We hire out robot cells of the 200 kg class, and customers want to swap grippers, guns and spindles without calling a fitter. We need a pneumatic robot tool changer: one half stays on the wrist, the other on the tool.

1. Volume: 600 pairs a year. Works cost under €1,200 a pair, with at most €15,000 for moulds and jigs.
2. Loads: 200 kg tools, centre of mass up to 250 mm from the joint in any direction; 1,000 N m of twist. Clamp 16 kN at 5.5 bar.
3. Site air is 4.2 to 7 bar. If it fails, the tool stays on and sags less than 0.5 mm.
4. Customers teach roughly: it must pick up a tool from 2 mm short and 2 mm to the side, reseat it within 0.05 mm at the centre line, and refuse one turned half round.
5. The controller (24 V DC, three-pin M8 plugs) must tell locked, open and missed tool apart.
6. Wrist: six M10 threads on a 125 mm circle, a 63 mm recess, and 10 mm dowels 90°, 150° and 255° round from one bolt. Not every wrist has all three.
7. Tools fit ISO 9409-1-125-6-M10: 80 mm recess, one 10 mm dowel.
8. Ten air lines cross the joint, G3/8 on both halves, 7 bar. Lock air comes by 1/4 inch tube, release air by G1/8.
9. Our add-on blocks bolt to two opposite flat sides of each half: M5 screws 80 mm apart in rows 14 and 30 mm from the joint, 4 mm dowels midway between the rows.
10. Size: 185 mm across those sides, 240 mm the other way with fixed fittings, 155 mm high. Mass 12 kg.
11. Use at 5 to 60 °C in coolant mist; damp storage between hires.
12. Our workshop must replace worn parts with hand tools and a bench press.
13. The maker is a machining shop. Its furnace takes stainless steel no further than 55 HRC, and one fitter builds each pair.

# The design

**What the loads ask**

1. **Weight and bending.** 200 kg is 1.96 kN. At 250 mm it bends the joint with 490 N m. The clamp must keep the faces shut at 4.2 bar, not only at 5.5.

2. **Twist.** I put two pins at 73 mm radius, 137 mm apart. 1,000 N m then gives 1,000 / 0.137 = 7.3 kN at each pin.

**Making 16 kN from shop air**

3. **A wedge, not a plain cylinder.** Pulling directly with 16 kN at 5.5 bar takes 29,100 mm², a 192 mm bore. That is wider than the 185 mm allowed. So a piston drives a cam, the cam pushes balls outward, and the balls wedge under a sloped ring, the race, in the tool plate.

4. **Bore 90 mm.** Less the 8 mm sensing shaft, the area is 6,310 mm². With 130 N of seal drag that gives 3.3 kN at 5.5 bar and 2.5 kN at 4.2 bar. Drawing up a 200 kg tool should take about 2.35 kN at the piston, an estimate still to be tested. An 80 mm bore gives only 2.0 kN at 4.2 bar.

5. **Taper 9°, race slope 40°.** With greased faces (friction 0.07, or 4°) the gain is about 1 / (tan 13° × tan 44°) = 4.5, so the clamp is about 15 kN. A flatter taper would give more, but the contacts set the limit. Each ball presses the cam with 3.34 / 8 / tan 13° = 1.8 kN, about 4.2 GPa, which is the usual static limit for ball contacts. The missing 1 kN has to come from the race.

6. **Eight balls of 19 mm.** Each ball hole takes 41° of the cage's 54.6 mm bore, so a ninth does not fit. Six would raise the contact pressure by a tenth.

**Holding on without air**

7. **A waist in the cam, not a spring.** A spring as strong as the 3.3 kN piston could not be pushed back at 4.2 bar, when release air gives 2.3 kN. Instead the cam has a 5° reverse taper ahead of the locking taper. Without air the cam creeps back until the balls sit in the waist between them. To let go, the balls would have to move 0.12 mm outward over the crest, which means lifting the tool. The tool sags by about 0.22 × tan 40° = 0.2 mm, plus play.

**Finding the tool**

8. **Two tapered pins, 37 mm long.** They enter before the 30 mm cage does. An 11.5 mm tip in a 16 mm bushing with a 0.5 mm chamfer forgives over 2 mm sideways. The pins stand at 20° and 160°, so on a tool plate turned half round they land on solid face.

9. **One round bushing, one slotted.** A tool 40 K hotter than the master grows 0.13 mm between the pins, and two round bushings would jam. The second bore is 0.4 mm longer along the line of the pins.

**Knowing the state**

10. **Two switches, three answers.** A 3 mm high collar on a shaft screwed to the piston passes two M8 inductive switches. The piston travels about 16 mm on a tool and 20.5 mm without one. With no tool the collar runs past the lower switch and both are off.

**Bodies and interfaces**

11. **Aluminium blocks.** The interface plate weighs about 2 kg; in steel it would add nearly 4 kg and break the 12 kg limit alone. The two coupling bodies are 7075-T6. The interface plate and sensor plate are the cheaper 6061-T6.

12. **Round 199 mm, flats 165 mm.** The round leaves room for the ports. The flats bring the width under 185 mm and seat the add-on blocks.

13. **A separate interface plate.** It carries the wrist pattern, houses the switch tower and traps the sensor plate, which closes the cylinder. At 7 bar that plate pushes up with 9,500 mm² × 0.7 = 6.7 kN, carried by six M10 bolts with 17.5 mm of thread.

14. **Hard faces.** Cam, cage and race need 58 HRC, which the shop cannot reach in stainless. They are 100Cr6, to go under thin dense chrome against damp storage; the model still has them bare. Pins and bushings carry far lower contact pressure and are stainless 420.

15. **Air across the joint.** Ten nitrile bushings snap into the master and seal on 45° seats. Passages are 9 mm. Each cone ends in an 18 mm brim inside a 19 mm seat, so no rubber is caught between the faces.

16. **Cables.** Two 2.5 mm leads run along a slot in the interface plate to two M8 plugs in a small holder at its mouth. No hose runs inside; drilled ducts carry the lock and release air.

**How 600 pairs are made**

- Bodies, interface plate and sensor plate: turned from bar, then milled and drilled. Casting tools would eat the tooling money, and every sealing face would still need cutting.
- Piston and detection shaft: turned.
- Cam, cage, race: turned, hardened, ground, chromed. The ball holes are drilled before hardening and ground after it.
- Pins, bushings, liners: turned, hardened, ground.
- Air bushings: moulded nitrile, 6,000 a year. The mould parts at the shoulder, off the sealing cone.
- Plug holder: sawn from angle, with no bending tool.
- Bought: balls, screws, nuts, washers, dowels, O-rings, switches, plugs, elbow.

**Building and servicing a pair**

1. Press both bushings into the tool body, the slotted one clocked by its notch. Screw in the race.
2. Press pins and dowels into the master; fit the rod seal, then the piston with its seal.
3. Turn the master face up on a two-pin fixture that holds the piston. Screw on the cam.
4. Stick the balls into the cage with grease; fit the cage over the cam.
5. Fit the sensor plate, the detection shaft, the switches at 0.5 mm gap, and the plug holder.
6. Press the liners into the interface plate, 0.2 mm under its face, and bolt the master to it. On site the plate goes on the wrist first.
7. Push in the air bushings, fit the elbow, test for leaks.

For service, race and cage unscrew. Pins are driven out through 6 mm holes, bushings through the 18.5 mm holes below them. The press pushes the liners out from the interface plate's underside.

**Check against the brief**

The changes asked for below are not in the model yet: it still has the 40° race with the lip, ball position, cam and cage that go with it, and the 3 mm collar.

1. Cost: not costed, neither the €1,200 a pair nor the €15,000 for moulds and jigs; both need quotes before release. Bar stock, few moulds, sawn angle and plain bearing steel serve it.
2. Clamp: missed, about 15 kN at 5.5 bar; 16 kN comes at about 5.9 bar. Bending: missed at 4.2 bar by calculation, and to be tested. Weight (2.0 kN), rubber push (up to 2.3 kN, an estimate) and 7 bar in the ten seats (10 × 254 mm² × 0.7 = 1.8 kN) work against the clamp. At 5.5 bar 8.9 kN × 82 mm = 730 N m is left against 490, but at 4.2 bar only 5.2 kN × 82 mm = 430 N m, and the rest hangs on friction in the wedge. Both misses ask for a flatter race, 36°, before release: the gain becomes 1 / (tan 13° × tan 40°) = 5.2, the clamp 17 kN, and at 4.2 bar 6.9 kN × 82 mm = 570 N m is left. The race's rounded lip and the balls' locked place must change with it, or the balls bear on the lip; so must cam and cage, or too little of the locking taper is left for wear. On the slope the contact pressure rises by about 3%, and the pick-up from 2 mm short has to be worked out again. The 17 kN rests on the guessed friction of 0.07, so the clamp has to be measured. Twist: the pins meet it by calculation. The pin root sees 39 MPa in shear and about 170 MPa in bending; hardened 420 yields above 1,000 MPa. The M10 joints hold by friction of 0.15 once each bolt keeps 1,000 / (6 × 0.0625 × 0.15) = 18 kN on the faces. Bolt class and torque must still be fixed to give that, plus the 1.1 kN that 7 bar takes from each.
3. Air loss: about 0.2 mm of sag plus play when new; to be tested. Once wear has used up the rest of the locking taper, about 2.7 mm of cam travel, it sags 2.7 × tan 9° × tan 40° = 0.4 mm more and misses the target. The flatter race still leaves 0.47 mm before play, so before release the sensing collar must lose height at its top. "Locked" must drop out before the sag can reach 0.5 mm, and must not come on until the balls are past the crest; how thin the collar gets has to be worked out and tested.
4. Pick-up from 2 mm: the geometry allows it; the pull at 4.2 bar is to be tested. Reseating: pin play is at most 0.038 mm; to be tested. Half-turned tool: refused, met.
5. Signals: three states by geometry, through three-pin M8 plugs at 24 V DC. The collar covers only part of a switch's face, so switching is to be tested.
6. Wrist: met, with six holes on 125 mm, a 63 mm boss, and liners 90°, 150° and 255° from one hole, any of which may stay empty.
7. Tool face: met, with an 80 mm H7 recess, six M10 threads on 125 mm and one 10 mm dowel hole.
8. Air: ports met, ten G3/8 in each half, a 1/4 inch elbow and a G1/8; leakage to be tested.
9. Add-on blocks: met, M5 threads 80 mm apart at 14 and 30 mm from the joint, 4 mm dowel holes at 22 mm.
10. Size: met, 165 of 185 mm, about 216 of 240 mm with the elbow, and 138 of 155 mm. Mass: met, about 10 of 12 kg.
11. Environment: to be tested. Rust protection on the ball tracks depends on the chrome lasting.
12. Repair: met. In blind holes the three dowel liners would need a puller, and a 10 mm hole below them would be too narrow for a drift to catch their ends. So all three holes run through at 11.6 mm, and the plate dowel stands clear of them, at 45°.
13. Maker: met; no stainless part needs more than 55 HRC, and one fitter can build a pair, as fixture and grease hold the loose parts.

Two more weak spots. At 7 bar the ball contacts reach about 4.5 GPa, over the 4.2 GPa limit, and will bed in slightly. This stays open: a regulator must hold the lock air to 5.5 bar, or balls and cage must grow. One M10 thread in the interface plate has only 1.7 mm of wall beside the cable slot: the slot must turn away from it, unless a sum and a pull test show that it bears the preload.

design.py (build123d, millimetres) builds the pieces and their assembly, and ends with product, the parts list, where each made piece names the folder of its shop programs. Its other words: bodies: what moves as one, the first standing still; joins: how the copies of a body hold; joints: a tree, each at 0 in the pose drawn; after: joints that move first; stops: copies that meet at the end of a range; followers: pushed along until they touch; cables: drawn only; order: each copy with the way it comes from, and how far; show: about six seconds of the product at work; comes_out: pulls right out; pushed: stays until it is moved on; part_of: the larger machine; yearly: how many are made in a year; spec: the ratings, loads, sizes and flows of such a product; drives: what moves each axis; tools: tool points with their payload; tolerances: datums, sizes and fits that matter, by piece. Part 1 of 2:

FILE: design.py
"""Pneumatic robot tool changer, 200 kg: tool plate, master plate and sensor interface plate.

The master stands in the tool plate with its piston up, unlocked. Lock air drives piston and cam
down; the cam pushes eight balls out under the race, which draws the tool plate tight.
Angles count from the flat at +x, anticlockwise as seen from the robot.
"""
from math import cos, dist, pi, radians, sin, tan

from build123d import *


# Threads as (major diameter, pitch); the pipe threads are ISO 228, and take taper fittings with sealant
M3, M5, M6, M10, M8_FINE = (3, 0.5), (5, 0.8), (6, 1), (10, 1.5), (8, 1)
G18, G38 = (9.728, 0.907), (16.662, 1.337)
TAP_DRILL = {M3: 2.5, M5: 4.2, M6: 5, M10: 8.5, M8_FINE: 7, G18: 8.8, G38: 15.081}
CLEAR = {M3: 3.4, M6: 6.6, M8_FINE: 8.2, M10: 11}
COUNTERBORE = {M6: 11.5, M10: 17.5}
SUNK_HEAD = {M6: 13.44, M10: 22.4}
EDGE, BREAK, FUNNEL = 0.3, 0.5, 1  # chamfers: small edges, holes and spigots, and where the halves meet
SINK = 0.2  # steel inserts and screw heads stay this far under a face
SEAL_LEAD_R, SEAL_LEAD_H = 0.6, 1.2  # chamfer that an O-ring passes
PRESS = 0.05  # a ground piece is this much over its H7 hole, and stays tight at 60 deg C
PILOT_PLAY = 0.04  # a spigot is this much under its H7 recess; both are masked in the bath

# The stack
BODY_D, ACROSS_FLATS, BODY_EDGE = 199, 165, 0.8
TOOL_H, MASTER_H, PLATE_H = 44, 49, 42
MASTER_TOP = TOOL_H + MASTER_H
NOTCH_AT, NOTCH_W, NOTCH_H, NOTCH_DEEP = 270, 3.2, 5, 4

# Bolt patterns, ISO 9409-1-125-6-M10
BOLT_R = 125 / 2
BOLT_AT = range(0, 360, 60)
WRIST_BOLT_AT = range(15, 360, 60)
DOWEL_D, DOWEL_L, DOWEL_AT = 10, 20, 270
WRIST_DOWEL_AT = (105, 165)
PLATE_DOWEL_AT = 45  # between master and interface plate, clear of the liners' holes
BOLT_L, BOLT_SEAT = 55, 11.5
WRIST_BOLT_SEAT = 17
TOOL_PILOT_D, TOOL_PILOT_H, TOOL_THREAD, TOOL_DOWEL_DEEP = 80, 12, 18, 12  # tool face, recess H7

# Interface plate; its boss is for a wrist with a 63 mm recess, not the standard's 80
PLATE_D, BOSS_D, BOSS_H, PLATE_BORE = 170, 63, 3, 46
SLOT_AT, SLOT_W = -15, 19
FLARE_FROM, FLARE_ANGLE, FLARE_R = 76, 50, 5
LINER_D, LINER_L = 11.6, 12  # wall of 0.8
LINER_CLOSES = 0.04  # its bore is ground over, and closes to H7 as it is pressed in
LINER_AT = (*WRIST_DOWEL_AT, DOWEL_AT)

# Air that passes through
PORT_AT = (220, 240, 260, 300, 320) + (40, 60, 80, 100, 120)
MASTER_PORT_Z, TOOL_PORT_Z, PORT_MOUTH = 34.5, 22.5, 18.5
PORT_THREAD, PORT_DEEP = 11.5, 22
PASSAGE_R, PASSAGE_D = 83, 9
SOCKET_D, SOCKET_H, SOCKET_GRIP = 16, 7, 0.8  # holds the air bushing
BEAD_D, BEAD_H, BEAD_ROOM = 18, 2.4, 0.3  # the bushing's bead springs into a groove at the socket's floor
AIR_BORE = 10  # closes to the passage's size as the bushing is squeezed
CONE_D, CONE_H, CONE_ANGLE, SEAT_D = 20, 2, 45, 19  # 1 over its seat, and too blunt to stick in it
BRIM_D = 18  # the cone ends in a brim inside the seat's mouth, so that no rubber gets between the faces
SPOUT_D, SPOUT_TIP_D, SPOUT_H, SPOUT_R = 14.2, 12.6, 2, 0.5  # a step on the cone; its rim is a second lip

# Air that works the lock
LOCK_AT, CONTROL_MOUTH = 280, 12
UNLOCK_AT, UNLOCK_Z = 90, 14  # under the piston seal's lowest place
CONTROL_THREAD, CONTROL_DEEP, DUCT_D = 9, 13, 5
RISER_R, RISER_D = 49.5, 4
CHANNEL_W, CHANNEL_H, POOL_D = 5.6, 2, 76  # under the sensor plate

# Module flats
MODULE_Y, MODULE_ROWS, MODULE_PIN_ROW = 40, (14, 30), 22  # rows from the parting face
MODULE_THREAD, MODULE_PIN_D, MODULE_PIN_DEEP = 9, 4, 7

# Cylinder; heights from the master's coupling face
BORE_D, ROD_D, PISTON_PLAY, GLAND_PLAY = 90, 25, 0.12, 0.2
STROKE = 15  # until the balls touch the race
SPARE = 5.5  # 1 for play and give under the clamp, 3 for wear, and the rest carries the target past its switch
COVER_D, COVER_H, COVER_SEAT, COVER_PLAY = 110, 10, 6, 0.15  # the end play is 0.05 to 0.25
RIM_H, STOP_D, STOP_H, TOP_LAND = 7.5, 40, 0.5, 1.5  # piston
SPANNER_R, SPANNER_AT, SPANNER_D, SPANNER_DEEP = 25, (0, 180), 5, 3  # for a pin spanner
BORE_TOP = MASTER_H - COVER_SEAT
FLOOR_Z = BORE_TOP - RIM_H - STOP_H - STROKE - SPARE
KEY_D, KEY_L, KEY_PLAY = 4, 10, 0.3  # dowels that clock cage and sensor plate
COVER_KEY_AT, CAGE_KEY_AT, COVER_KEY_DEEP = 165, 30, 6

# O-rings as (bore, cord, depth of groove, width of groove), squeezed 17 to 20 %
PISTON_SEAL = (85, 3, 2.5, 4.15)
ROD_SEAL = (ROD_D, 2.5, 2.05, 3.15)
COVER_SEAL = (106, 2.5, 2, 3.15)
SHAFT_SEAL = (8, 2, 1.65, 2.65)
COVER_SEAL_Z, SHAFT_SEAL_Z = 2.7, 6  # in the sensor plate

# Ball lock; heights from the parting face. At 5.5 bar the balls press with 4.2 GPa on the cam and 4.0 on the race.
BALL_D, BALL_Z, BALL_OUT = 19, -15, 36  # centres as they touch the race
BALL_AT = range(0, 360, 45)
BALL_HOLE, LIP_D, LIP_R, LIP_ANGLE = 19.1, 18.25, 39.5, 15  # the hole narrows in a cone, which keeps the ball in
CAGE_D, CAGE_BORE, CAGE_L, CAGE_NOSE = 81.5, 54.6, 30, 3
FLANGE_D, FLANGE_H, CAGE_SCREW_SEAT, CAGE_SCREW_L = 117, 9, 6.5, 16
CAGE_FILLET, SEAT_FILLET = 1.5, 0.762  # against cracks in the quench
SCREW_R, SCREW_AT = 51, range(15, 360, 30)  # cage and race
RACE_D, RACE_H, RACE_BORE, RACE_ROOM, RACE_SCREW_L = 118, 20, 82, 92.5, 30
RACE_ANGLE = 40  # of its slope, from the parting face
RACE_PILOT_H, RACE_EASE = 5, 0.3  # the recess fits only below the bushings, so that they cannot pinch the race
WELL_D = 90  # under the race
CAM_H, CAM_PLAY, CAM_TIP, CAM_SOCKET, CAM_SCREW_L = 20, 0.2, -12, 3, 30
CAM_FLOAT = 0.3  # play on the rod; the countersunk screw centres it
VENT_R, VENT_D, VENT_AT = 17.5, 4, (90, 270)  # the room over the cam breathes through these
NOSE_R, LEAD_ANGLE, LOCK_ANGLE = 1, 30, 9  # the unlocked balls rest on the lead-in, which keeps them in the cage
CREST_D, CREST_Z, REVERSE_ANGLE = 53, 7.7, 5  # fail-safe: with no air, the load draws the cam toward the lock
CREST_BLEND, RACE_BLEND = 4, 2  # ground radii on the crest and the race's lip, which the balls pass as they lift the tool
BALL_R = BALL_D / 2
BALL_IN = CREST_D / 2 + (BALL_R - (CAM_TIP + CREST_Z - BALL_Z) * sin(radians(LEAD_ANGLE))) / cos(radians(LEAD_ANGLE))
ROD_END = CAM_TIP + CAM_H - CAM_SOCKET
PISTON_H = BORE_TOP - ROD_END

# Alignment pins
PIN_R, PIN_AT = 73, (160, 20)  # not opposite, so that both land on the face of a tool plate that is turned round
PIN_D, PIN_PLAY, PIN_LAND, PIN_L, PIN_TIP_D, PIN_TIP_R = 16, 0.01, 9, 37, 11.5, 4
COLLAR_D, COLLAR_H, SHANK_D, SHANK_END = 22, 3, 16, 26
DRIFT_D = 6  # a worn pin is driven out through this hole
COLLAR_SEAT_D, SHANK_HOLE_DEEP = COLLAR_D + 0.5, SHANK_END - COLLAR_H + 1
BUSH_D, BUSH_L, PIN_WAY = 21, 14, 18.5  # the way bares the bushing's end to a drift
BUSH_PRESS, BUSH_CLOSES = 0.035, 0.02  # in an H6 hole; its bore is ground over, and closes, most along the rim, as it is pressed in
BUSH_FLOAT = 0.4  # the second bore is this much longer along the line of the pins, for errors of pitch and for heat
CLOCK_W, CLOCK_DEEP = 3.2, 1  # the press tool clocks that bushing by a notch across its top
RELIEF_R, RELIEF_DEEP = 1, 0.3  # round-bottomed, for the grinding wheel

# Sensing; heights from the underside of the sensor plate
TOWER_D, TOWER_FLATS, TOWER_H, TOWER_BORE = 38, 31, 44, 17.5
TOWER_FLOOR, FLAT_FROM = 11.5, 10.5
SHAFT_D, SHAFT_H, TARGET_D, TARGET_TOP = 8, 38.5, 12, 36
TARGET_H, STUD_L, NECK_D, NECK_W = 3, 9, 4.5, 2  # the stud is set with thread lock
DRIVE_W, DRIVE_DEEP, DRIVE_AT = 1.2, 1.5, -10
# On a tool the target stops before the lower switch. With none, or a worn-out lock, it runs past, and both switches are off.
SWITCH_Z = (19, 35.2)  # locked and unlocked
SWITCH_L, SWITCH_GAP, WASHER_H, NUT_H = 30, 0.5, 1.6, 4
SWITCH_CAP, SWITCH_SEAM = 2.5, 0.6
SWITCH_FROM = TARGET_D / 2 + SWITCH_GAP
COVER_Z = TOOL_H + BORE_TOP

# The plugs stand in a holder at the mouth of the slot; x along the slot, y across it, heights from the master's top
HOLDER_AT, HOLDER_FOOT, HOLDER_H, HOLDER_WALL, HOLDER_W, HOLDER_BEVEL = 76, 20, 30, 2, 17, 15
HOLDER_SCREW_X, HOLDER_SCREW_Y, HOLDER_SCREW_L = (60, 68), 4.8, 8
PLUG_Y, PLUG_Z = -3, (7.5, 21)
PLUG_D, PLUG_NOSE, PLUG_TAIL, PLUG_NUT_AF, PLUG_NUT_H, LEAD_D = 10, 9.5, 12, 10, 2, 2.5
PLUG_SEAT = HOLDER_AT - HOLDER_WALL

# Air elbow, R1/8 to 1/4 inch tube; the tube brings its nut
ELBOW_IN, ELBOW_NECK, ELBOW_OUT, ELBOW_AF = 7, 5, 13.5, 9.5
NIPPLE_FROM, NIPPLE_TO, NIPPLE_D, SUPPORT_TO, SUPPORT_D = 7, 14, 9.4, 17.5, 4.2


def slope(angle):
    return tan(radians(angle))


def polar(r, angle):
    return r * cos(radians(angle)), r * sin(radians(angle))


def down(r, angles, z):
    """Places on a circle, for what goes in from above."""
    return [Pos(*polar(r, a), z) for a in angles]


def up(r, angles, z):
    """Places on a circle, for what goes in from below."""
    return [place * Rot(180, 0, 0) for place in down(r, angles, z)]


def radial(r, angles, z):
    """Places on a circle, with their z pointing outward."""
    return [Rot(0, 0, a) * Pos(r, 0, z) * Rot(0, 90, 0) * Rot(0, 0, 90) for a in angles]


def in_slot(x, y, z):
    """A place given along and across the slot, over the master's top."""
    return Rot(0, 0, SLOT_AT) * Pos(x, y, MASTER_TOP + z)


def section(points, rounded=()):
    """Half a section to revolve about z, from (r, z) points; rounded lists (point, radius)."""
    with BuildSketch() as half:
        with BuildLine():
            Polyline(*points, close=True)
        make_face()
        for point, radius in rounded:
            fillet(half.vertices().sort_by_distance(point)[0], radius)
    return Plane.XZ * half.sketch


def tube(d, bore, z0, z1, outer=0.0, inner=0.0):
    """The section of a ring with chamfered edges."""
    r, b = d / 2, bore / 2
    points = [(b + inner, z0), (r - outer, z0), (r, z0 + outer), (r, z1 - outer),
              (r - outer, z1), (b + inner, z1), (b, z1 - inner), (b, z0 + inner)]
    return section(list(dict.fromkeys(points)))


class Drill(BasePartObject):
    """A hole along -z in steps of (diameter, depth), with a 90 degree mouth and the drill's point."""

    def __init__(self, *steps, mouth=None, point=140):
        first, (last, deep) = steps[0][0], steps[-1]
        mouth = mouth or first + 2 * BREAK
        points, top = [(0, 0), (mouth / 2, 0)], (mouth - first) / 2
        for d, depth in steps:
            points += [(d / 2, -top), (d / 2, -depth)]
            top = depth
        points.append((0, -deep - last / 2 / slope(point / 2)))
        with BuildPart() as cutter:
            revolve(section(list(dict.fromkeys(points))), Axis.Z)
        super().__init__(cutter.part, mode=Mode.SUBTRACT)


def tapped(thread, depth):
    """The steps of a blind thread: its tap drill goes two pitches deeper."""
    return (thread[0], depth), (TAP_DRILL[thread], depth + 2 * thread[1])


def reamer_drill(d):
    return round(d - 0.2, 1) if d <= 13 else d - 0.5


def reamed(d, depth):
    """The steps of a blind reamed hole: its drill goes 1.5 deeper."""
    return (d, depth), (reamer_drill(d), depth + 1.5)


def thread_for(length, thread):
    """How deep a hole is tapped for that length of screw."""
    return round(length + 2 * thread[1])


KEY_HOLE, DOWEL_HOLE, DOWEL_SLIP = KEY_D - 0.02, DOWEL_D - 0.03, DOWEL_D + 0.03
CAGE_THREAD = thread_for(CAGE_SCREW_L - (FLANGE_H - CAGE_SCREW_SEAT), M6)
RACE_THREAD = thread_for(RACE_SCREW_L + 2 * SINK - RACE_H, M6)
CAM_THREAD = thread_for(CAM_SCREW_L + SINK - (CAM_H - CAM_SOCKET), M10)
HOLDER_THREAD = thread_for(HOLDER_SCREW_L - HOLDER_WALL, M3)
HOLDER_SCREW_SEATS = [in_slot(x, HOLDER_SCREW_Y, 0) for x in HOLDER_SCREW_X]
STUD_THREAD = STUD_L + 1.5 * M6[1]
ROD_SEAL_Z = (FLANGE_H + FLOOR_Z) / 2
PISTON_SEAL_Z = PISTON_H - TOP_LAND - PISTON_SEAL[3] / 2
BEAD_GROOVE = BEAD_D + BEAD_ROOM, BEAD_H + BEAD_ROOM
SEAT_DEEP = (SEAT_D - PASSAGE_D) / 2 / slope(CONE_ANGLE)


def outline(d):
    """A round with the two module flats."""
    with BuildSketch() as face:
        Circle(d / 2)
        Rectangle(ACROSS_FLATS, 2 * d, mode=Mode.INTERSECT)
    return face.sketch


def groove(seal, z, side):
    """The section of an O-ring's groove; side is 1 in a shaft and -1 in a bore."""
    bore, _, depth, width = seal
    return tube(bore + 2 * depth + (side > 0), bore - (side < 0), z - width / 2, z + width / 2)


def body_blank(height, parting, inward, port_z):
    """What both orange bodies share: outline, pass-through ports, module holes and notch."""
    with BuildPart() as body:
        extrude(outline(BODY_D), height)
        chamfer(body.edges().filter_by(Axis.Z, reverse=True), BODY_EDGE)
        with Locations(*radial(BODY_D / 2, PORT_AT, port_z)):
            Drill((G38[0], PORT_THREAD), (TAP_DRILL[G38], PORT_DEEP), mouth=PORT_MOUTH, point=118)
        with Locations(*(up if inward > 0 else down)(PASSAGE_R, PORT_AT, parting)):
            Drill((PASSAGE_D, abs(port_z - parting)), mouth=PASSAGE_D)
        for row in MODULE_ROWS:
            with Locations(*radial(ACROSS_FLATS / 2, (0, 180), parting + inward * row)):
                with GridLocations(2 * MODULE_Y, 0, 2, 1):
                    Drill(*tapped(M5, MODULE_THREAD))
        with Locations(*radial(ACROSS_FLATS / 2, (0, 180), parting + inward * MODULE_PIN_ROW)):
            with GridLocations(2 * MODULE_Y, 0, 2, 1):
                Drill(*reamed(MODULE_PIN_D, MODULE_PIN_DEEP))
        with BuildSketch(Plane.XY.offset(parting)):
            with PolarLocations(BODY_D / 2, 1, NOTCH_AT):
                SlotOverall(2 * NOTCH_DEEP, NOTCH_W)
        extrude(amount=inward * NOTCH_H, mode=Mode.SUBTRACT)
    return body.part


RACE_SEAT, EASED_R = TOOL_H - RACE_H, RACE_D / 2 + RACE_EASE
TOOL_ROOM = [(TOOL_PILOT_D / 2 + FUNNEL, 0), (TOOL_PILOT_D / 2, FUNNEL), (TOOL_PILOT_D / 2, TOOL_PILOT_H),
             (WELL_D / 2, TOOL_PILOT_H), (WELL_D / 2, RACE_SEAT), (RACE_D / 2, RACE_SEAT), (RACE_D / 2, RACE_SEAT + RACE_PILOT_H),
             (EASED_R, RACE_SEAT + RACE_PILOT_H + BREAK), (EASED_R, TOOL_H - BREAK), (EASED_R + BREAK, TOOL_H)]


def make_tool_body():
    with BuildPart() as body:
        add(body_blank(TOOL_H, TOOL_H, -1, TOOL_PORT_Z))
        revolve(section([(0, 0), *TOOL_ROOM, (0, TOOL_H)]), Axis.Z, mode=Mode.SUBTRACT)
        with Locations(*down(PASSAGE_R, PORT_AT, TOOL_H - SEAT_DEEP / 2)):
            Cone(PASSAGE_D / 2, SEAT_D / 2, SEAT_DEEP, mode=Mode.SUBTRACT)
        with Locations(*down(SCREW_R, SCREW_AT, RACE_SEAT)):
            Drill(*tapped(M6, RACE_THREAD))
        with Locations(*down(PIN_R, PIN_AT, TOOL_H)):
            Drill((BUSH_D, BUSH_L + SINK), (PIN_WAY, TOOL_H))
        with Locations(*up(BOLT_R, BOLT_AT, 0)):
            Drill(*tapped(M10, TOOL_THREAD))
        with Locations(*up(BOLT_R, [DOWEL_AT], 0)):
            Drill(*reamed(DOWEL_D, TOOL_DOWEL_DEEP))
    return body.part


GLAND_R = (ROD_D + GLAND_PLAY) / 2
MASTER_POCKET = [(FLANGE_D / 2 + BREAK, 0), (FLANGE_D / 2, BREAK), (FLANGE_D / 2, FLANGE_H),
                 (GLAND_R + EDGE, FLANGE_H), (GLAND_R, FLANGE_H + EDGE)]
MASTER_BORE = [(GLAND_R, FLOOR_Z - EDGE), (GLAND_R + EDGE, FLOOR_Z), (BORE_D / 2, FLOOR_Z),
               (BORE_D / 2, BORE_TOP - SEAL_LEAD_H), (BORE_D / 2 + SEAL_LEAD_R, BORE_TOP), (COVER_D / 2, BORE_TOP),
               (COVER_D / 2, MASTER_H - SEAL_LEAD_H), (COVER_D / 2 + SEAL_LEAD_R, MASTER_H)]
LOCK_DUCT_DEEP = BODY_D / 2 - RISER_R + 1
UNLOCK_DUCT_DEEP = (BODY_D - BORE_D) / 2 + DUCT_D


def make_master_body():
    with BuildPart() as body:
        add(body_blank(MASTER_H, 0, 1, MASTER_PORT_Z))
        revolve(section([(0, 0), *MASTER_POCKET, *MASTER_BORE, (0, MASTER_H)]), Axis.Z, mode=Mode.SUBTRACT)
        revolve(groove(ROD_SEAL, ROD_SEAL_Z, -1), Axis.Z, mode=Mode.SUBTRACT)
        with Locations(*up(PASSAGE_R, PORT_AT, 0)):
            Drill((SOCKET_D, SOCKET_H), point=180)
        with Locations(*down(PASSAGE_R, PORT_AT, SOCKET_H - BEAD_GROOVE[1] / 2)):
            Cylinder(BEAD_GROOVE[0] / 2, BEAD_GROOVE[1], mode=Mode.SUBTRACT)
        with Locations(*up(BOLT_R, BOLT_AT, 0)):
            Drill((COUNTERBORE[M10], BOLT_SEAT), (CLEAR[M10], MASTER_H), mouth=COUNTERBORE[M10])
        with Locations(*up(SCREW_R, SCREW_AT, FLANGE_H)):
            Drill(*tapped(M6, CAGE_THREAD))
        with Locations(*up(SCREW_R, [CAGE_KEY_AT], FLANGE_H), *down(RISER_R, [COVER_KEY_AT], BORE_TOP)):
            Drill(*reamed(KEY_HOLE, KEY_L / 2))
        with Locations(*up(PIN_R, PIN_AT, 0)):
            Drill((COLLAR_SEAT_D, COLLAR_H), point=180)
        with Locations(*up(PIN_R, PIN_AT, COLLAR_H)):
            Drill(*reamed(SHANK_D, SHANK_HOLE_DEEP), mouth=SHANK_D + 2 * FUNNEL)
        with Locations(*down(PIN_R, PIN_AT, MASTER_H)):
            Drill((DRIFT_D, MASTER_H - SHANK_END))
        with Locations(*down(BOLT_R, [PLATE_DOWEL_AT], MASTER_H)):
            Drill(*reamed(DOWEL_HOLE, DOWEL_L / 2))
        with Locations(*[Pos(0, 0, -TOOL_H) * seat for seat in HOLDER_SCREW_SEATS]):
            Drill(*tapped(M3, HOLDER_THREAD))
        # Lock air rises to the top of the piston; unlock air comes in along the floor.
        for angle, z, deep in (LOCK_AT, MASTER_PORT_Z, LOCK_DUCT_DEEP), (UNLOCK_AT, UNLOCK_Z, UNLOCK_DUCT_DEEP):
            with Locations(*radial(BODY_D / 2, [angle], z)):
                Drill((G18[0], CONTROL_THREAD), (TAP_DRILL[G18], CONTROL_DEEP), mouth=CONTROL_MOUTH, point=118)
                Drill((DUCT_D, deep), point=118)
        with Locations(*down(RISER_R, [LOCK_AT], BORE_TOP)):
            Drill((RISER_D, BORE_TOP - MASTER_PORT_Z))
    return body.part


PLATE_RECESS = COVER_H - COVER_SEAT + COVER_PLAY
PLATE_INSIDE = [(COVER_D / 2 + BREAK, 0), (COVER_D / 2, BREAK), (COVER_D / 2, PLATE_RECESS),
                (PLATE_BORE / 2 + BREAK, PLATE_RECESS), (PLATE_BORE / 2, PLATE_RECESS + BREAK),
                (PLATE_BORE / 2, PLATE_H + BOSS_H - BREAK), (PLATE_BORE / 2 + BREAK, PLATE_H + BOSS_H)]
PLATE_OUTSIDE = [(BOSS_D / 2 - EDGE, PLATE_H + BOSS_H), (BOSS_D / 2, PLATE_H + BOSS_H - EDGE), (BOSS_D / 2, PLATE_H),
                 (PLATE_D / 2 - BREAK, PLATE_H), (PLATE_D / 2, PLATE_H - BREAK), (PLATE_D / 2, BREAK), (PLATE_D / 2 - BREAK, 0)]


def make_interface_plate():
    mouth = (PLATE_D / 2 + 2, SLOT_W / 2 + (PLATE_D / 2 + 2 - FLARE_FROM) * slope(FLARE_ANGLE))
    with BuildPart() as plate:
        revolve(section(PLATE_INSIDE + PLATE_OUTSIDE), Axis.Z)
        extrude(outline(BODY_D), PLATE_H + BOSS_H, mode=Mode.INTERSECT)
        with BuildSketch(Plane.XY.rotated((0, 0, SLOT_AT))) as slot:
            with BuildLine():
                Polyline((0, 0), (mouth[0], 0), mouth, (FLARE_FROM, SLOT_W / 2), (0, SLOT_W / 2), close=True)
            make_face()
            fillet(slot.vertices().sort_by_distance((FLARE_FROM, SLOT_W / 2))[0], FLARE_R)
            mirror(about=Plane.XZ)
        extrude(amount=PLATE_H + BOSS_H, mode=Mode.SUBTRACT)
        with Locations(*down(BOLT_R, BOLT_AT, PLATE_H)):
            Drill((M10[0], PLATE_H), mouth=M10[0] + 2 * EDGE)
        with Locations(*up(BOLT_R, BOLT_AT, 0)):
            Drill((M10[0], PLATE_H / 2))
        with Locations(*down(BOLT_R, WRIST_BOLT_AT, PLATE_H)):
            Drill((CLEAR[M10], PLATE_H), mouth=CLEAR[M10] + 2 * EDGE)
        with Locations(*up(BOLT_R, WRIST_BOLT_AT, 0)):
            Drill((COUNTERBORE[M10], WRIST_BOLT_SEAT), mouth=COUNTERBORE[M10], point=180)
        with Locations(*down(BOLT_R, LINER_AT, PLATE_H)):
            Drill((LINER_D, PLATE_H), mouth=LINER_D + 2 * EDGE)  # right through, so that a worn liner can be pushed out
        with Locations(*up(BOLT_R, [PLATE_DOWEL_AT], 0)):
            Drill(*reamed(DOWEL_SLIP, DOWEL_L / 2 + 1))
    return plate.part


def make_dowel_liner():
    with BuildPart() as liner:
        revolve(tube(LINER_D + PRESS, DOWEL_D + LINER_CLOSES, 0, LINER_L, EDGE, EDGE), Axis.Z)
    return liner.part


COVER_R = (COVER_D - PILOT_PLAY) / 2
COVER_OUTSIDE = [(COVER_R - BREAK, 0), (COVER_R, BREAK), (COVER_R, COVER_H - BREAK), (COVER_R - BREAK, COVER_H),
                 (TOWER_D / 2, COVER_H), (TOWER_D / 2, TOWER_H - EDGE), (TOWER_D / 2 - EDGE, TOWER_H)]
GUIDE_R = (SHAFT_D + GLAND_PLAY) / 2
COVER_INSIDE = [(TOWER_BORE / 2 + EDGE, TOWER_H), (TOWER_BORE / 2, TOWER_H - EDGE), (TOWER_BORE / 2, TOWER_FLOOR),
                (GUIDE_R + BREAK, TOWER_FLOOR), (GUIDE_R, TOWER_FLOOR - BREAK), (GUIDE_R, CHANNEL_H),
                (POOL_D / 2, CHANNEL_H), (POOL_D / 2, 0)]
CHANNEL_ENDS = POOL_D / 2 - CHANNEL_W / 2, RISER_R - 0.5


def make_sensor_plate():
    """Closes the cylinder, and carries the switches in its tower; its x points along the slot."""
    with BuildPart() as plate:
        revolve(section(COVER_OUTSIDE + COVER_INSIDE), Axis.Z)
        revolve(groove(COVER_SEAL, COVER_SEAL_Z, 1), Axis.Z, mode=Mode.SUBTRACT)
        revolve(groove(SHAFT_SEAL, SHAFT_SEAL_Z, -1), Axis.Z, mode=Mode.SUBTRACT)
        with BuildSketch(Plane.XY.offset(FLAT_FROM)):
            Rectangle(TOWER_D + 2, TOWER_D)
            Rectangle(TOWER_FLATS, TOWER_D, mode=Mode.SUBTRACT)
        extrude(amount=TOWER_H, mode=Mode.SUBTRACT)
        for z in SWITCH_Z:
            with Locations(*radial(TOWER_FLATS / 2, [0], z)):
                Drill((M8_FINE[0], TOWER_FLATS / 2), mouth=M8_FINE[0] + 2 * EDGE)
        with BuildSketch(Plane.XY.rotated((0, 0, LOCK_AT - SLOT_AT))):
            with Locations((sum(CHANNEL_ENDS) / 2, 0)):
                SlotCenterToCenter(CHANNEL_ENDS[1] - CHANNEL_ENDS[0], CHANNEL_W)
        extrude(amount=CHANNEL_H, mode=Mode.SUBTRACT)
        with Locations(*up(RISER_R, [COVER_KEY_AT - SLOT_AT], 0)):
            Drill((KEY_D + KEY_PLAY, COVER_KEY_DEEP), mouth=KEY_D + KEY_PLAY + 2 * EDGE)
    return plate.part


SHAFT_STEM = [(M6[0] / 2 - 0.7, -STUD_L), (M6[0] / 2, 0.7 - STUD_L), (M6[0] / 2, 0), (SHAFT_D / 2 - EDGE, 0),
              (SHAFT_D / 2, 0.6), (SHAFT_D / 2, TARGET_TOP - TARGET_H), (TARGET_D / 2, TARGET_TOP - TARGET_H)]
SHAFT_HEAD = [(TARGET_D / 2, TARGET_TOP), (SHAFT_D / 2, TARGET_TOP), (SHAFT_D / 2, SHAFT_H - EDGE), (SHAFT_D / 2 - EDGE, SHAFT_H)]


def make_detection_shaft():
    with BuildPart() as shaft:
        revolve(section([(0, -STUD_L), *SHAFT_STEM, *SHAFT_HEAD, (0, SHAFT_H)]), Axis.Z)
        revolve(tube(SHAFT_D, NECK_D, -NECK_W, 0), Axis.Z, mode=Mode.SUBTRACT)
        with Locations((0, 0, SHAFT_H)):
            Box(TARGET_D, DRIVE_W, 2 * DRIVE_DEEP, mode=Mode.SUBTRACT)
    return shaft.part


PISTON_R, RIM_Z = (BORE_D - PISTON_PLAY) / 2, PISTON_H - RIM_H
PISTON_OUTSIDE = [(ROD_D / 2 - SEAL_LEAD_R, 0), (ROD_D / 2, SEAL_LEAD_H), (ROD_D / 2, RIM_Z - STOP_H),
                  (STOP_D / 2, RIM_Z - STOP_H), (STOP_D / 2, RIM_Z), (PISTON_R - SEAL_LEAD_R, RIM_Z),
                  (PISTON_R, RIM_Z + SEAL_LEAD_H), (PISTON_R, PISTON_H - EDGE), (PISTON_R - EDGE, PISTON_H)]


def make_piston():
    with BuildPart() as piston:
        revolve(section([(0, 0), *PISTON_OUTSIDE, (0, PISTON_H)]), Axis.Z)
        revolve(groove(PISTON_SEAL, PISTON_SEAL_Z, 1), Axis.Z, mode=Mode.SUBTRACT)
        with Locations(*up(0, [0], 0)):
            Drill(*tapped(M10, CAM_THREAD))
        with Locations((0, 0, PISTON_H)):
            Drill(*tapped(M6, STUD_THREAD), mouth=M6[0] + 2 * EDGE)
        with Locations(*down(SPANNER_R, SPANNER_AT, PISTON_H)):
            Drill((SPANNER_D, SPANNER_DEEP), mouth=SPANNER_D, point=118)
    return piston.part


# The locking taper lies so that the balls meet the race after STROKE, and goes on for 0.6 more of their travel.
CAM_R, CREST_R = (CAGE_BORE - CAM_PLAY) / 2, CREST_D / 2
TOUCH_R = BALL_OUT - BALL_R * cos(radians(LOCK_ANGLE))
TOUCH_Z = BALL_Z - CAM_TIP + STROKE + BALL_R * sin(radians(LOCK_ANGLE))


def on_taper(r):
    return r, TOUCH_Z + (r - TOUCH_R) / slope(LOCK_ANGLE)


WAIST_R = CREST_R - (on_taper(CREST_R)[1] - CREST_Z) / (1 / slope(REVERSE_ANGLE) + 1 / slope(LOCK_ANGLE))
CAM_TRACK = [(CREST_R - CREST_Z * slope(LEAD_ANGLE), 0), (CREST_R, CREST_Z), on_taper(WAIST_R),
             on_taper(CAM_R), (CAM_R, CAM_H - BREAK)]
CAM_SOCKET_R, CAM_SINK_R = (ROD_D + CAM_FLOAT) / 2, SUNK_HEAD[M10] / 2 + SINK
CAM_INSIDE = [(CAM_SOCKET_R + BREAK, CAM_H), (CAM_SOCKET_R, CAM_H - BREAK), (CAM_SOCKET_R, CAM_H - CAM_SOCKET),
              (CLEAR[M10] / 2, CAM_H - CAM_SOCKET), (CLEAR[M10] / 2, CAM_SINK_R - CLEAR[M10] / 2), (CAM_SINK_R, 0)]


def make_cam():
    """From its tip: lead-in, fail-safe reverse taper, locking taper, guide."""
    with BuildPart() as cam:
        revolve(section([*CAM_TRACK, (CAM_R - BREAK, CAM_H), *CAM_INSIDE],
                        rounded=[(CAM_TRACK[0], NOSE_R), (CAM_TRACK[1], CREST_BLEND), (CAM_INSIDE[2], BREAK)]), Axis.Z)
        with Locations(*down(VENT_R, VENT_AT, CAM_H)):
            Drill((VENT_D, CAM_H))
    return cam.part


FLANGE_R, CAGE_ROOT = (FLANGE_D - PILOT_PLAY) / 2, (CAGE_D / 2, SINK)
CAGE_OUTSIDE = [(CAGE_D / 2 - CAGE_NOSE, -CAGE_L), (CAGE_D / 2, CAGE_NOSE - CAGE_L), CAGE_ROOT,
                (FLANGE_R - EDGE, SINK), (FLANGE_R, SINK + EDGE), (FLANGE_R, FLANGE_H - BREAK), (FLANGE_R - BREAK, FLANGE_H)]
CAGE_INSIDE = [(CAGE_BORE / 2 + BREAK, FLANGE_H), (CAGE_BORE / 2, FLANGE_H - BREAK),
               (CAGE_BORE / 2, FUNNEL - CAGE_L), (CAGE_BORE / 2 + FUNNEL, -CAGE_L)]
BALL_WAY = [(BALL_HOLE / 2, CAGE_BORE / 2 - 2), (BALL_HOLE / 2, LIP_R - (BALL_HOLE - LIP_D) / 2 / slope(LIP_ANGLE)),
            (LIP_D / 2, LIP_R), (LIP_D / 2, CAGE_D / 2 + 1)]


def make_ball_cage():
    with BuildPart() as ball_way:
        revolve(section([(0, BALL_WAY[0][1]), *BALL_WAY, (0, BALL_WAY[-1][1])]), Axis.Z)
    with BuildPart() as cage:
        revolve(section(CAGE_OUTSIDE + CAGE_INSIDE, rounded=[(CAGE_ROOT, CAGE_FILLET)]), Axis.Z)
        with Locations(*radial(0, BALL_AT, BALL_Z)):
            add(ball_way.part, mode=Mode.SUBTRACT)
        with Locations(*up(SCREW_R, SCREW_AT, 0)):
            Drill((COUNTERBORE[M6], CAGE_SCREW_SEAT), (CLEAR[M6], FLANGE_H), mouth=COUNTERBORE[M6])
        seats = cage.faces().filter_by(Plane.XY).filter_by_position(Axis.Z, CAGE_SCREW_SEAT - 0.1, CAGE_SCREW_SEAT + 0.1)
        fillet([seat.outer_wire().edge() for seat in seats], SEAT_FILLET)
        with Locations(*up(SCREW_R, [CAGE_KEY_AT], 0)):
            Drill((KEY_D + KEY_PLAY, FLANGE_H), mouth=KEY_D + KEY_PLAY)
        with Locations(*down(BOLT_R, BOLT_AT, FLANGE_H)):  # scallops that let the M10 heads pass
            Hole(COUNTERBORE[M10] / 2, FLANGE_H)
    return cage.part


def on_slope(r):
    """A point of the race's slope, which touches the locked balls."""
    return r, RACE_H + BALL_Z + BALL_R / cos(radians(RACE_ANGLE)) - (r - BALL_OUT) * slope(RACE_ANGLE)


RACE_TOP, RACE_R = RACE_H - SINK, (RACE_D - PILOT_PLAY) / 2
RACE_INSIDE = [(RACE_ROOM / 2, 0), on_slope(RACE_ROOM / 2), on_slope(RACE_BORE / 2),
               (RACE_BORE / 2, RACE_TOP - FUNNEL), (RACE_BORE / 2 + FUNNEL, RACE_TOP)]
RACE_OUTSIDE = [(RACE_R - EDGE, RACE_TOP), (RACE_R, RACE_TOP - EDGE), (RACE_R, BREAK), (RACE_R - BREAK, 0)]


def make_race():
    with BuildPart() as race:
        revolve(section(RACE_INSIDE + RACE_OUTSIDE, rounded=[(RACE_INSIDE[2], RACE_BLEND)]), Axis.Z)
        with Locations(*down(SCREW_R, SCREW_AT, RACE_TOP)):
            Drill((CLEAR[M6], RACE_TOP), mouth=SUNK_HEAD[M6] + 2 * SINK)
    return race.part


PIN_FIT, SHANK_FIT = PIN_D - PIN_PLAY, SHANK_D + PRESS
PIN_NOSE = [(PIN_TIP_D / 2, -PIN_L), (PIN_FIT / 2, -PIN_LAND), (PIN_FIT / 2, SINK), (COLLAR_D / 2, SINK)]
PIN_SHANK = [(COLLAR_D / 2, COLLAR_H), (SHANK_FIT / 2, COLLAR_H), (SHANK_FIT / 2, SHANK_END - 1.5), (SHANK_FIT / 2 - BREAK, SHANK_END)]
PIN_RELIEFS = [(PIN_D / 2 - RELIEF_DEEP, SINK - RELIEF_R), (SHANK_D / 2 - RELIEF_DEEP, COLLAR_H + RELIEF_R)]


def make_alignment_pin():
    with BuildPart() as pin:
        revolve(section([(0, -PIN_L), *PIN_NOSE, *PIN_SHANK, (0, SHANK_END)], rounded=[(PIN_NOSE[0], PIN_TIP_R)]), Axis.Z)
        for root, z in PIN_RELIEFS:
            with Locations((0, 0, z)):
                Torus(root + RELIEF_R, RELIEF_R, mode=Mode.SUBTRACT)
            revolve(tube(COLLAR_D, 2 * (root + RELIEF_R), z - RELIEF_R, z + RELIEF_R), Axis.Z, mode=Mode.SUBTRACT)
    return pin.part


BUSH_FIT, BUSH_BORE = BUSH_D + BUSH_PRESS, PIN_D + BUSH_CLOSES


def make_alignment_bushing():
    with BuildPart() as bushing:
        revolve(tube(BUSH_FIT, BUSH_BORE, 0, BUSH_L, BREAK, BREAK), Axis.Z)
    return bushing.part


def make_slotted_bushing():
    """Sets only the turn of the tool plate; its x lies along the line of the pins."""
    with BuildPart() as bushing:
        add(make_alignment_bushing())
        with BuildSketch():
            SlotCenterToCenter(BUSH_FLOAT, BUSH_BORE)
        extrude(amount=BUSH_L, mode=Mode.SUBTRACT)
        with Locations((0, 0, BUSH_L)):
            Box(2 * BUSH_D, CLOCK_W, 2 * CLOCK_DEEP, mode=Mode.SUBTRACT)
    return bushing.part


def make_air_bushing():
    """The shank seals in the master, and the bead keeps it there; cone and spout seal in the tool plate's seat."""
    shank, rim = (SOCKET_D + SOCKET_GRIP) / 2, (SPOUT_TIP_D / 2, -CONE_H - SPOUT_H)
    brim_h = (CONE_D - BRIM_D) / 2 / slope(CONE_ANGLE)
    with BuildPart() as bushing:
        revolve(section([(AIR_BORE / 2, rim[1]), rim, (SPOUT_D / 2, -CONE_H), (CONE_D / 2 - CONE_H * slope(CONE_ANGLE), -CONE_H),
                         (BRIM_D / 2, -brim_h), (BRIM_D / 2, 0), (shank, 0), (shank, SOCKET_H - BEAD_H),
                         (BEAD_D / 2, SOCKET_H - BEAD_H), (BEAD_D / 2, SOCKET_H - BEAD_H + BREAK),
                         (SOCKET_D / 2 - BREAK, SOCKET_H), (AIR_BORE / 2, SOCKET_H)], rounded=[(rim, SPOUT_R)]), Axis.Z)
    return bushing.part


def make_plug_holder():
    """A slice of angle, with its origin under the corner; the foot points inward, along -x."""
    with BuildPart() as holder:
        with BuildSketch(Plane.YZ):
            Polygon((-HOLDER_W / 2, 0), (HOLDER_W / 2, 0), (HOLDER_W / 2 - HOLDER_H * slope(HOLDER_BEVEL), HOLDER_H),
                    (-HOLDER_W / 2, HOLDER_H), align=None)
        extrude(amount=-HOLDER_FOOT)
        with Locations((-HOLDER_WALL, 0, HOLDER_WALL)):
            Box(HOLDER_FOOT, 2 * HOLDER_W, HOLDER_H, align=(Align.MAX, Align.CENTER, Align.MIN), mode=Mode.SUBTRACT)
        with BuildSketch(Plane.YZ):
            with Locations(*[(PLUG_Y, z) for z in PLUG_Z]):
                Circle(CLEAR[M8_FINE] / 2)
        extrude(amount=-HOLDER_WALL, mode=Mode.SUBTRACT)
        with Locations(*[(x - HOLDER_AT, HOLDER_SCREW_Y, HOLDER_WALL) for x in HOLDER_SCREW_X]):
            Hole(CLEAR[M3] / 2, HOLDER_WALL)
    return holder.part


# Bought parts

def make_cap_screw(thread, length, head, key):
    d = thread[0]
    with BuildPart() as screw:
        revolve(section([(0, -length), (0.4 * d, -length), (d / 2, 0.1 * d - length), (d / 2, 0), (head / 2, 0),
                         (head / 2, 0.9 * d), (head / 2 - 0.1 * d, d), (0, d)]), Axis.Z)
        with BuildSketch(Plane.XY.offset(d)):
            RegularPolygon(key / 2, 6, major_radius=False)
        extrude(amount=-0.55 * d, mode=Mode.SUBTRACT)
    return screw.part


def make_countersunk_screw(thread, length, key):
    d, head = thread[0], SUNK_HEAD[thread]
    with BuildPart() as screw:
        revolve(section([(0, -length), (0.4 * d, -length), (d / 2, 0.1 * d - length), (d / 2, (d - head) / 2),
                         (head / 2, 0), (0, 0)]), Axis.Z)
        with BuildSketch():
            RegularPolygon(key / 2, 6, major_radius=False)
        extrude(amount=-0.44 * d, mode=Mode.SUBTRACT)
    return screw.part


def make_dowel(d, length):
    with BuildPart() as dowel:
        Cylinder(d / 2, length, align=(Align.CENTER, Align.CENTER, Align.MIN))
        chamfer(dowel.edges().filter_by(GeomType.CIRCLE), 0.1 * d)
    return dowel.part


def make_o_ring(seal):
    with BuildPart() as ring:
        Torus((seal[0] + seal[1]) / 2, seal[1] / 2)
    return ring.part


def make_ball():
    with BuildPart() as ball:
        Sphere(BALL_R)
    return ball.part


def make_switch():
    with BuildPart() as switch:
        Cylinder(M8_FINE[0] / 2, SWITCH_L, align=(Align.CENTER, Align.CENTER, Align.MIN))
        chamfer(switch.edges().filter_by(GeomType.CIRCLE), 0.4)
        seam = SWITCH_L - SWITCH_CAP
        revolve(tube(M8_FINE[0], TAP_DRILL[M8_FINE], seam - SWITCH_SEAM, seam), Axis.Z, mode=Mode.SUBTRACT)
    return switch.part


def make_washer():
    with BuildPart() as washer:
        revolve(tube(16, 8.4, 0, WASHER_H), Axis.Z)
    return washer.part


def make_nut(across, height):
    with BuildPart() as nut:
        with BuildSketch():
            RegularPolygon(across / 2, 6, major_radius=False)
        extrude(amount=height)
        revolve(tube(1.17 * across, M8_FINE[0], 0, height, 0.09 * across), Axis.Z, mode=Mode.INTERSECT)
    return nut.part


def make_plug():
    """M8 panel plug to IEC 61076-2-104, with its shoulder at z = 0; the spacing of its three pins keys it."""
    r = M8_FINE[0] / 2
    with BuildPart() as plug:
        revolve(section([(0, -PLUG_TAIL), (2.2, -PLUG_TAIL), (r, 4 - PLUG_TAIL), (r, -3), (PLUG_D / 2, -3), (PLUG_D / 2, 0), (r, 0),
                         (r, PLUG_NOSE - BREAK), (r - BREAK, PLUG_NOSE), (2.8, PLUG_NOSE), (2.8, PLUG_NOSE - 6), (0, PLUG_NOSE - 6)]), Axis.Z)
        with BuildSketch(Plane.XY.offset(PLUG_NOSE - 6)):
            with PolarLocations(1.7, 3, 0, 270):
                Circle(0.5)
        extrude(amount=5)
    return plug.part


def make_elbow():
    """Forged brass elbow; x points out of the port and y along the tube."""
    corner = Plane.XZ.shift_origin((ELBOW_OUT, 0, 0))
    with BuildPart() as elbow:
        with BuildSketch(Plane.YZ.offset(-ELBOW_IN)):
            Circle(G18[0] / 2)
        extrude(amount=ELBOW_IN + ELBOW_NECK)
        with BuildSketch(Plane.YZ.offset(ELBOW_NECK)):
            RegularPolygon(ELBOW_AF / 2, 6, major_radius=False)
        extrude(amount=ELBOW_OUT - ELBOW_NECK)
        with BuildSketch(corner):
            RegularPolygon(ELBOW_AF / 2, 6, major_radius=False)
        extrude(amount=-NIPPLE_FROM)
        with BuildSketch(corner):
            RegularPolygon(ELBOW_AF / 2, 6, major_radius=False)
            split(bisect_by=Plane.YZ)
        revolve(axis=Axis((ELBOW_OUT, 0, 0), (0, 0, -1)), revolution_arc=90)
        for d, to in (NIPPLE_D, NIPPLE_TO), (SUPPORT_D, SUPPORT_TO):
            with BuildSketch(corner):
                Circle(d / 2)
            extrude(amount=-to)
            chamfer(elbow.faces().sort_by(Axis.Y)[-1].edges(), 0.06 * d)
        with BuildSketch(corner):
            Circle(SUPPORT_D / 2 - 0.5)
        extrude(amount=-SUPPORT_TO, mode=Mode.SUBTRACT)
        with BuildSketch(Plane.YZ.offset(-ELBOW_IN)):
            Circle(DUCT_D / 2)
        extrude(amount=ELBOW_IN + ELBOW_OUT + 2, mode=Mode.SUBTRACT)
    return elbow.part


if __name__ == "__main__":
    liner, pin, air_bushing = make_dowel_liner(), make_alignment_pin(), make_air_bushing()
    bolt, cage_screw = make_cap_screw(M10, BOLT_L, 16, 8), make_cap_screw(M6, CAGE_SCREW_L, 10, 5)
    race_screw, ball, key = make_countersunk_screw(M6, RACE_SCREW_L, 4), make_ball(), make_dowel(KEY_D, KEY_L)
    switch, washer, nut, plug = make_switch(), make_washer(), make_nut(13, NUT_H), make_plug()
    plug_nut, holder_screw = make_nut(PLUG_NUT_AF, PLUG_NUT_H), make_cap_screw(M3, HOLDER_SCREW_L, 5.5, 2.5)
    on_tower = lambda r: [radial(r, [SLOT_AT], COVER_Z + z)[0] for z in SWITCH_Z]
    on_holder = lambda x: [in_slot(x, PLUG_Y, z) * Rot(0, 90, 0) for z in PLUG_Z]
    assembly = Compound(children=[
        Location((0, 0, 0)) * make_tool_body(),  # Tool body-1
        Location((0, 0, RACE_SEAT)) * make_race(),  # Race-1
        *[place * race_screw for place in down(SCREW_R, SCREW_AT, TOOL_H - 2 * SINK)],  # Race screw, thread lock
        Location((*polar(PIN_R, PIN_AT[0]), TOOL_H - SINK - BUSH_L)) * make_alignment_bushing(),  # Alignment bushing-1
        Location((*polar(PIN_R, PIN_AT[1]), TOOL_H - SINK - BUSH_L)) * make_slotted_bushing(),  # Slotted bushing-1
        Location((0, 0, TOOL_H)) * make_master_body(),  # Master body-1
        *[place * pin for place in down(PIN_R, PIN_AT, TOOL_H)],  # Alignment pin
        *[place * air_bushing for place in down(PASSAGE_R, PORT_AT, TOOL_H)],  # Air bushing
        Location((0, 0, TOOL_H)) * make_ball_cage(),  # Ball cage-1
        *[place * cage_screw for place in up(SCREW_R, SCREW_AT, TOOL_H + CAGE_SCREW_SEAT)],  # Cage screw, thread lock
        Location((*polar(SCREW_R, CAGE_KEY_AT), TOOL_H + FLANGE_H - KEY_L / 2)) * key,  # Clocking dowel-1
        Location((*polar(RISER_R, COVER_KEY_AT), COVER_Z - KEY_L / 2)) * key,  # Clocking dowel-2
        *[place * ball for place in down(BALL_IN, BALL_AT, TOOL_H + BALL_Z)],  # Ball
        Location((0, 0, TOOL_H + ROD_END)) * make_piston(),  # Piston-1
        Location((0, 0, TOOL_H + CAM_TIP)) * make_cam(),  # Cam-1
        Location((0, 0, TOOL_H + CAM_TIP + SINK), (180, 0, 0)) * make_countersunk_screw(M10, CAM_SCREW_L, 6),  # Cam screw, thread lock-1
        Location((0, 0, TOOL_H + ROD_END + PISTON_SEAL_Z)) * make_o_ring(PISTON_SEAL),  # Piston seal-1
        Location((0, 0, TOOL_H + ROD_SEAL_Z)) * make_o_ring(ROD_SEAL),  # Rod seal-1
        Location((0, 0, COVER_Z), (0, 0, SLOT_AT)) * make_sensor_plate(),  # Sensor plate-1
        Location((0, 0, COVER_Z + COVER_SEAL_Z)) * make_o_ring(COVER_SEAL),  # Cover seal-1
        Location((0, 0, COVER_Z + SHAFT_SEAL_Z)) * make_o_ring(SHAFT_SEAL),  # Shaft seal-1
        Location((0, 0, COVER_Z), (0, 0, DRIVE_AT)) * make_detection_shaft(),  # Detection shaft-1
        *[place * switch for place in on_tower(SWITCH_FROM)],  # Proximity switch
        *[place * washer for place in on_tower(TOWER_FLATS / 2)],  # Switch washer
        *[place * nut for place in on_tower(TOWER_FLATS / 2 + WASHER_H)],  # Jam nut
        in_slot(HOLDER_AT, 0, 0) * make_plug_holder(),  # Plug holder-1
        *[place * Pos(0, 0, HOLDER_WALL) * holder_screw for place in HOLDER_SCREW_SEATS],  # Holder screw, thread lock
        *[place * plug for place in on_holder(PLUG_SEAT)],  # Switch plug
        *[place * plug_nut for place in on_holder(HOLDER_AT)],  # Plug nut
        Location((0, 0, MASTER_TOP)) * make_interface_plate(),  # Interface plate-1
        *[place * liner for place in down(BOLT_R, LINER_AT, MASTER_TOP + PLATE_H - SINK - LINER_L)],  # Dowel liner
        Location((*polar(BOLT_R, PLATE_DOWEL_AT), MASTER_TOP - DOWEL_L / 2)) * make_dowel(DOWEL_D, DOWEL_L),  # Plate dowel-1
        *[place * bolt for place in up(BOLT_R, BOLT_AT, TOOL_H + BOLT_SEAT)],  # Master bolt, thread lock
        Location((*polar(BODY_D / 2, LOCK_AT), TOOL_H + MASTER_PORT_Z), (0, 0, LOCK_AT)) * make_elbow(),  # Air elbow-1
    ])

def copies(name, items):
    return [f"{name}-{k + 1}" for k in range(len(items))]


def way(angle):
    return [*polar(1, angle), 0]


def slot_point(x, y, z):
    """A point given along and across the slot."""
    return list((Rot(0, 0, SLOT_AT) * Pos(x, y, z)).position)


def made(name, material, finish, **more):
    return {"folder": name.lower().replace(" ", "_"), "material": material, "finish": finish, **more}


def thread(kind, start, end, male=False):
    return {"male": male, "d": kind[0], "pitch": kind[1], "from": start, "to": end}


def o_ring(seal):
    return {"bought": f"ORING {seal[0]}x{seal[1]}", "material": "rubber NBR"}


UP, DOWN, ALONG_SLOT = [0, 0, 1], [0, 0, -1], way(SLOT_AT)
BALLS, PINS, BUSHINGS = copies("Ball", BALL_AT), copies("Alignment pin", PIN_AT), ["Alignment bushing-1", "Slotted bushing-1"]
AIR_BUSHINGS, LINERS = copies("Air bushing", PORT_AT), copies("Dowel liner", LINER_AT)
RACE_SCREWS, CAGE_SCREWS = copies("Race screw, thread lock", SCREW_AT), copies("Cage screw, thread lock", SCREW_AT)
BOLTS, PLUGS = copies("Master bolt, thread lock", BOLT_AT), copies("Switch plug", SWITCH_Z)
PLUG_NUTS, HOLDER_SCREWS = copies("Plug nut", PLUG_Z), copies("Holder screw, thread lock", HOLDER_SCREW_X)
SWITCHES, WASHERS, NUTS = (copies(name, SWITCH_Z) for name in ("Proximity switch", "Switch washer", "Jam nut"))
BALL_JOINTS = [f"ball {k + 1}" for k in range(len(BALL_AT))]
# The balls can run as far as their lips, which the cam never drives them against.
BALL_TRAVEL = LIP_R - (BALL_R / cos(radians(LIP_ANGLE)) - LIP_D / 2) / slope(LIP_ANGLE) - BALL_IN
PIN_SPAN = dist(*(polar(PIN_R, a) for a in PIN_AT))
LIFT, BALLS_CLEAR, PULL_IN = 80, BALL_R - BALL_Z, 2.5
PISTON_AREA = pi / 4 * (BORE_D ** 2 - SHAFT_D ** 2)
LOCK_BAR, MOST_BAR, SEAL_DRAG, CLAMP, TORSION = 5.5, 7, 130, 16000, 1000
LOCK_FORCE, MOST_FORCE = (round(PISTON_AREA * bar / 10) - SEAL_DRAG for bar in (LOCK_BAR, MOST_BAR))
ORANGE, BLACK = "#f7901e anodised aluminium", "#2b2f36 anodised aluminium"
HARD_STEEL = "bearing steel 100Cr6"
PIN_STEEL = "stainless steel 420"
SWITCH_END = SWITCH_FROM + SWITCH_L

product = {
    "name": "Pneumatic robot tool changer, 200 kg",
    "yearly": 600,
    "part_of": "industrial robot",
    "pieces": {
        "Tool body": made("Tool body", "aluminium 7075-T6", ORANGE),
        "Master body": made("Master body", "aluminium 7075-T6", ORANGE),
        "Interface plate": made("Interface plate", "aluminium 6061-T6", BLACK),
        "Sensor plate": made("Sensor plate", "aluminium 6061-T6", BLACK,
                             threads=[thread(M8_FINE, [TOWER_FLATS / 2, 0, z], [TOWER_BORE / 2, 0, z]) for z in SWITCH_Z]),
        "Piston": made("Piston", "aluminium 7075-T6", "grey anodised aluminium",
                       threads=[thread(M6, [0, 0, PISTON_H], [0, 0, PISTON_H - STUD_THREAD])]),
        "Detection shaft": made("Detection shaft", "stainless steel 430", "stainless steel",
                                threads=[thread(M6, [0, 0, -NECK_W], [0, 0, -STUD_L], male=True)]),
        "Cam": made("Cam", HARD_STEEL, "steel"),
        "Ball cage": made("Ball cage", HARD_STEEL, "steel"),
        "Race": made("Race", HARD_STEEL, "steel"),
        "Alignment pin": made("Alignment pin", PIN_STEEL, "stainless steel"),
        "Alignment bushing": made("Alignment bushing", PIN_STEEL, "stainless steel"),
        "Slotted bushing": made("Slotted bushing", PIN_STEEL, "stainless steel"),
        "Dowel liner": made("Dowel liner", "stainless steel 420", "stainless steel"),
        "Air bushing": made("Air bushing", "rubber NBR", "black rubber"),
        "Plug holder": made("Plug holder", "aluminium 6061-T6", BLACK),
        "Ball": {"bought": f"BALL {BALL_D}"},
        "Master bolt, thread lock": {"bought": f"ISO4762 M10x{BOLT_L}"},
        "Cage screw, thread lock": {"bought": f"ISO4762 M6x{CAGE_SCREW_L}"},
        "Race screw, thread lock": {"bought": f"ISO10642 M6x{RACE_SCREW_L}"},
        "Cam screw, thread lock": {"bought": f"ISO10642 M10x{CAM_SCREW_L}"},
        "Holder screw, thread lock": {"bought": f"ISO4762 M3x{HOLDER_SCREW_L}"},
        "Plate dowel": {"bought": f"ISO2338 {DOWEL_D}x{DOWEL_L}"},
        "Clocking dowel": {"bought": f"ISO2338 {KEY_D}x{KEY_L}"},
        "Piston seal": o_ring(PISTON_SEAL),
        "Rod seal": o_ring(ROD_SEAL),
        "Cover seal": o_ring(COVER_SEAL),
        "Shaft seal": o_ring(SHAFT_SEAL),
        "Proximity switch": {"bought": "inductive proximity sensor M8x1, PNP, 24 V DC 200 mA, range 1.5 mm",
                             "material": "stainless steel", "finish": "stainless steel", "grams": 10,
                             "threads": [thread(M8_FINE, [0, 0, 0], [0, 0, SWITCH_L - SWITCH_CAP - SWITCH_SEAM], male=True)]},
        "Switch washer": {"bought": "ISO7089 M8"},
        "Jam nut": {"bought": "ISO4035 M8x1"},
        "Switch plug": {"bought": "M8 panel plug, 3 pins, keyed, 24 V 3 A, potted on the sensor's lead", "material": "brass",
                        "finish": "nickel", "grams": 5, "threads": [thread(M8_FINE, [0, 0, 0], [0, 0, PLUG_NOSE], male=True)]},
        "Plug nut": {"bought": f"panel nut M8x1, {PLUG_NUT_AF} across flats", "material": "brass", "finish": "nickel", "grams": 0.6,
                     "threads": [thread(M8_FINE, [0, 0, 0], [0, 0, PLUG_NUT_H])]},
        "Air elbow": {"bought": "brass elbow fitting R1/8 to 1/4 inch tube, 10 bar", "material": "brass",
                      "finish": "#a38d58 brass", "grams": 16,
                      "threads": [thread(G18, [ELBOW_NECK, 0, 0], [-ELBOW_IN, 0, 0], male=True)]},  # the thread tapers
    },
    "bodies": {
        "tool plate": ["Tool body-1", "Race-1", *RACE_SCREWS, *BUSHINGS],
        "master": ["Master body-1", "Ball cage-1", "Sensor plate-1", "Interface plate-1", "Air elbow-1", "Plate dowel-1",
                   "Clocking dowel-1", "Clocking dowel-2", "Rod seal-1", "Cover seal-1", "Shaft seal-1", "Plug holder-1",
                   *PINS, *AIR_BUSHINGS, *CAGE_SCREWS, *BOLTS, *LINERS, *SWITCHES, *WASHERS, *NUTS, *PLUGS, *PLUG_NUTS, *HOLDER_SCREWS],
        "piston": ["Piston-1", "Piston seal-1", "Cam-1", "Cam screw, thread lock-1", "Detection shaft-1"],
        **{name: [copy] for name, copy in zip(BALL_JOINTS, BALLS)},
    },
    "joins": [
        *[[copy, "Tool body-1", "press"] for copy in BUSHINGS],
        *[[copy, "Master body-1", "press"] for copy in (*PINS, "Plate dowel-1", "Clocking dowel-1", "Clocking dowel-2")],
        *[[copy, "Master body-1", "snap"] for copy in AIR_BUSHINGS],
        *[[copy, "Interface plate-1", "press"] for copy in LINERS],
    ],
    "joints": [
        # The robot makes this move; the pins guide only its last 37 mm
        {"name": "couple", "type": "slide", "on": "tool plate", "moves": "master", "at": [0, 0, TOOL_H], "axis": UP,
         "range": [0, LIFT], "comes_out": True},
        # Only the spare stroke needs the master lifted: in a tool plate the balls meet the race at STROKE and wedge
        {"name": "lock", "type": "slide", "on": "master", "moves": "piston", "at": [0, 0, COVER_Z], "axis": DOWN,
         "range": [0, STROKE + SPARE], "after": {"couple": BALLS_CLEAR}},
        *[{"name": name, "type": "slide", "on": "master", "moves": name, "at": [*polar(BALL_IN, a), TOOL_H + BALL_Z],
           "axis": way(a), "range": [0, BALL_TRAVEL]} for name, a in zip(BALL_JOINTS, BALL_AT)],
    ],
    "followers": [{"joint": name, "between": [copy, "Cam-1"], "pushed": True} for name, copy in zip(BALL_JOINTS, BALLS)],
    "stops": [
        {"joint": "couple", "at": 0, "between": ["Master body-1", "Tool body-1"]},
        {"joint": "lock", "at": 0, "between": ["Piston-1", "Sensor plate-1"]},
        {"joint": "lock", "at": STROKE + SPARE, "between": ["Piston-1", "Master body-1"]},
    ],
    "drives": [{"joint": "lock", "by": ["Master body-1", "Piston-1"], "rated": LOCK_FORCE,
                "peak": MOST_FORCE, "speed": 130}],
    "tools": [{"on": "Tool body-1", "at": [0, 0, 0], "payload_kg": 200}],
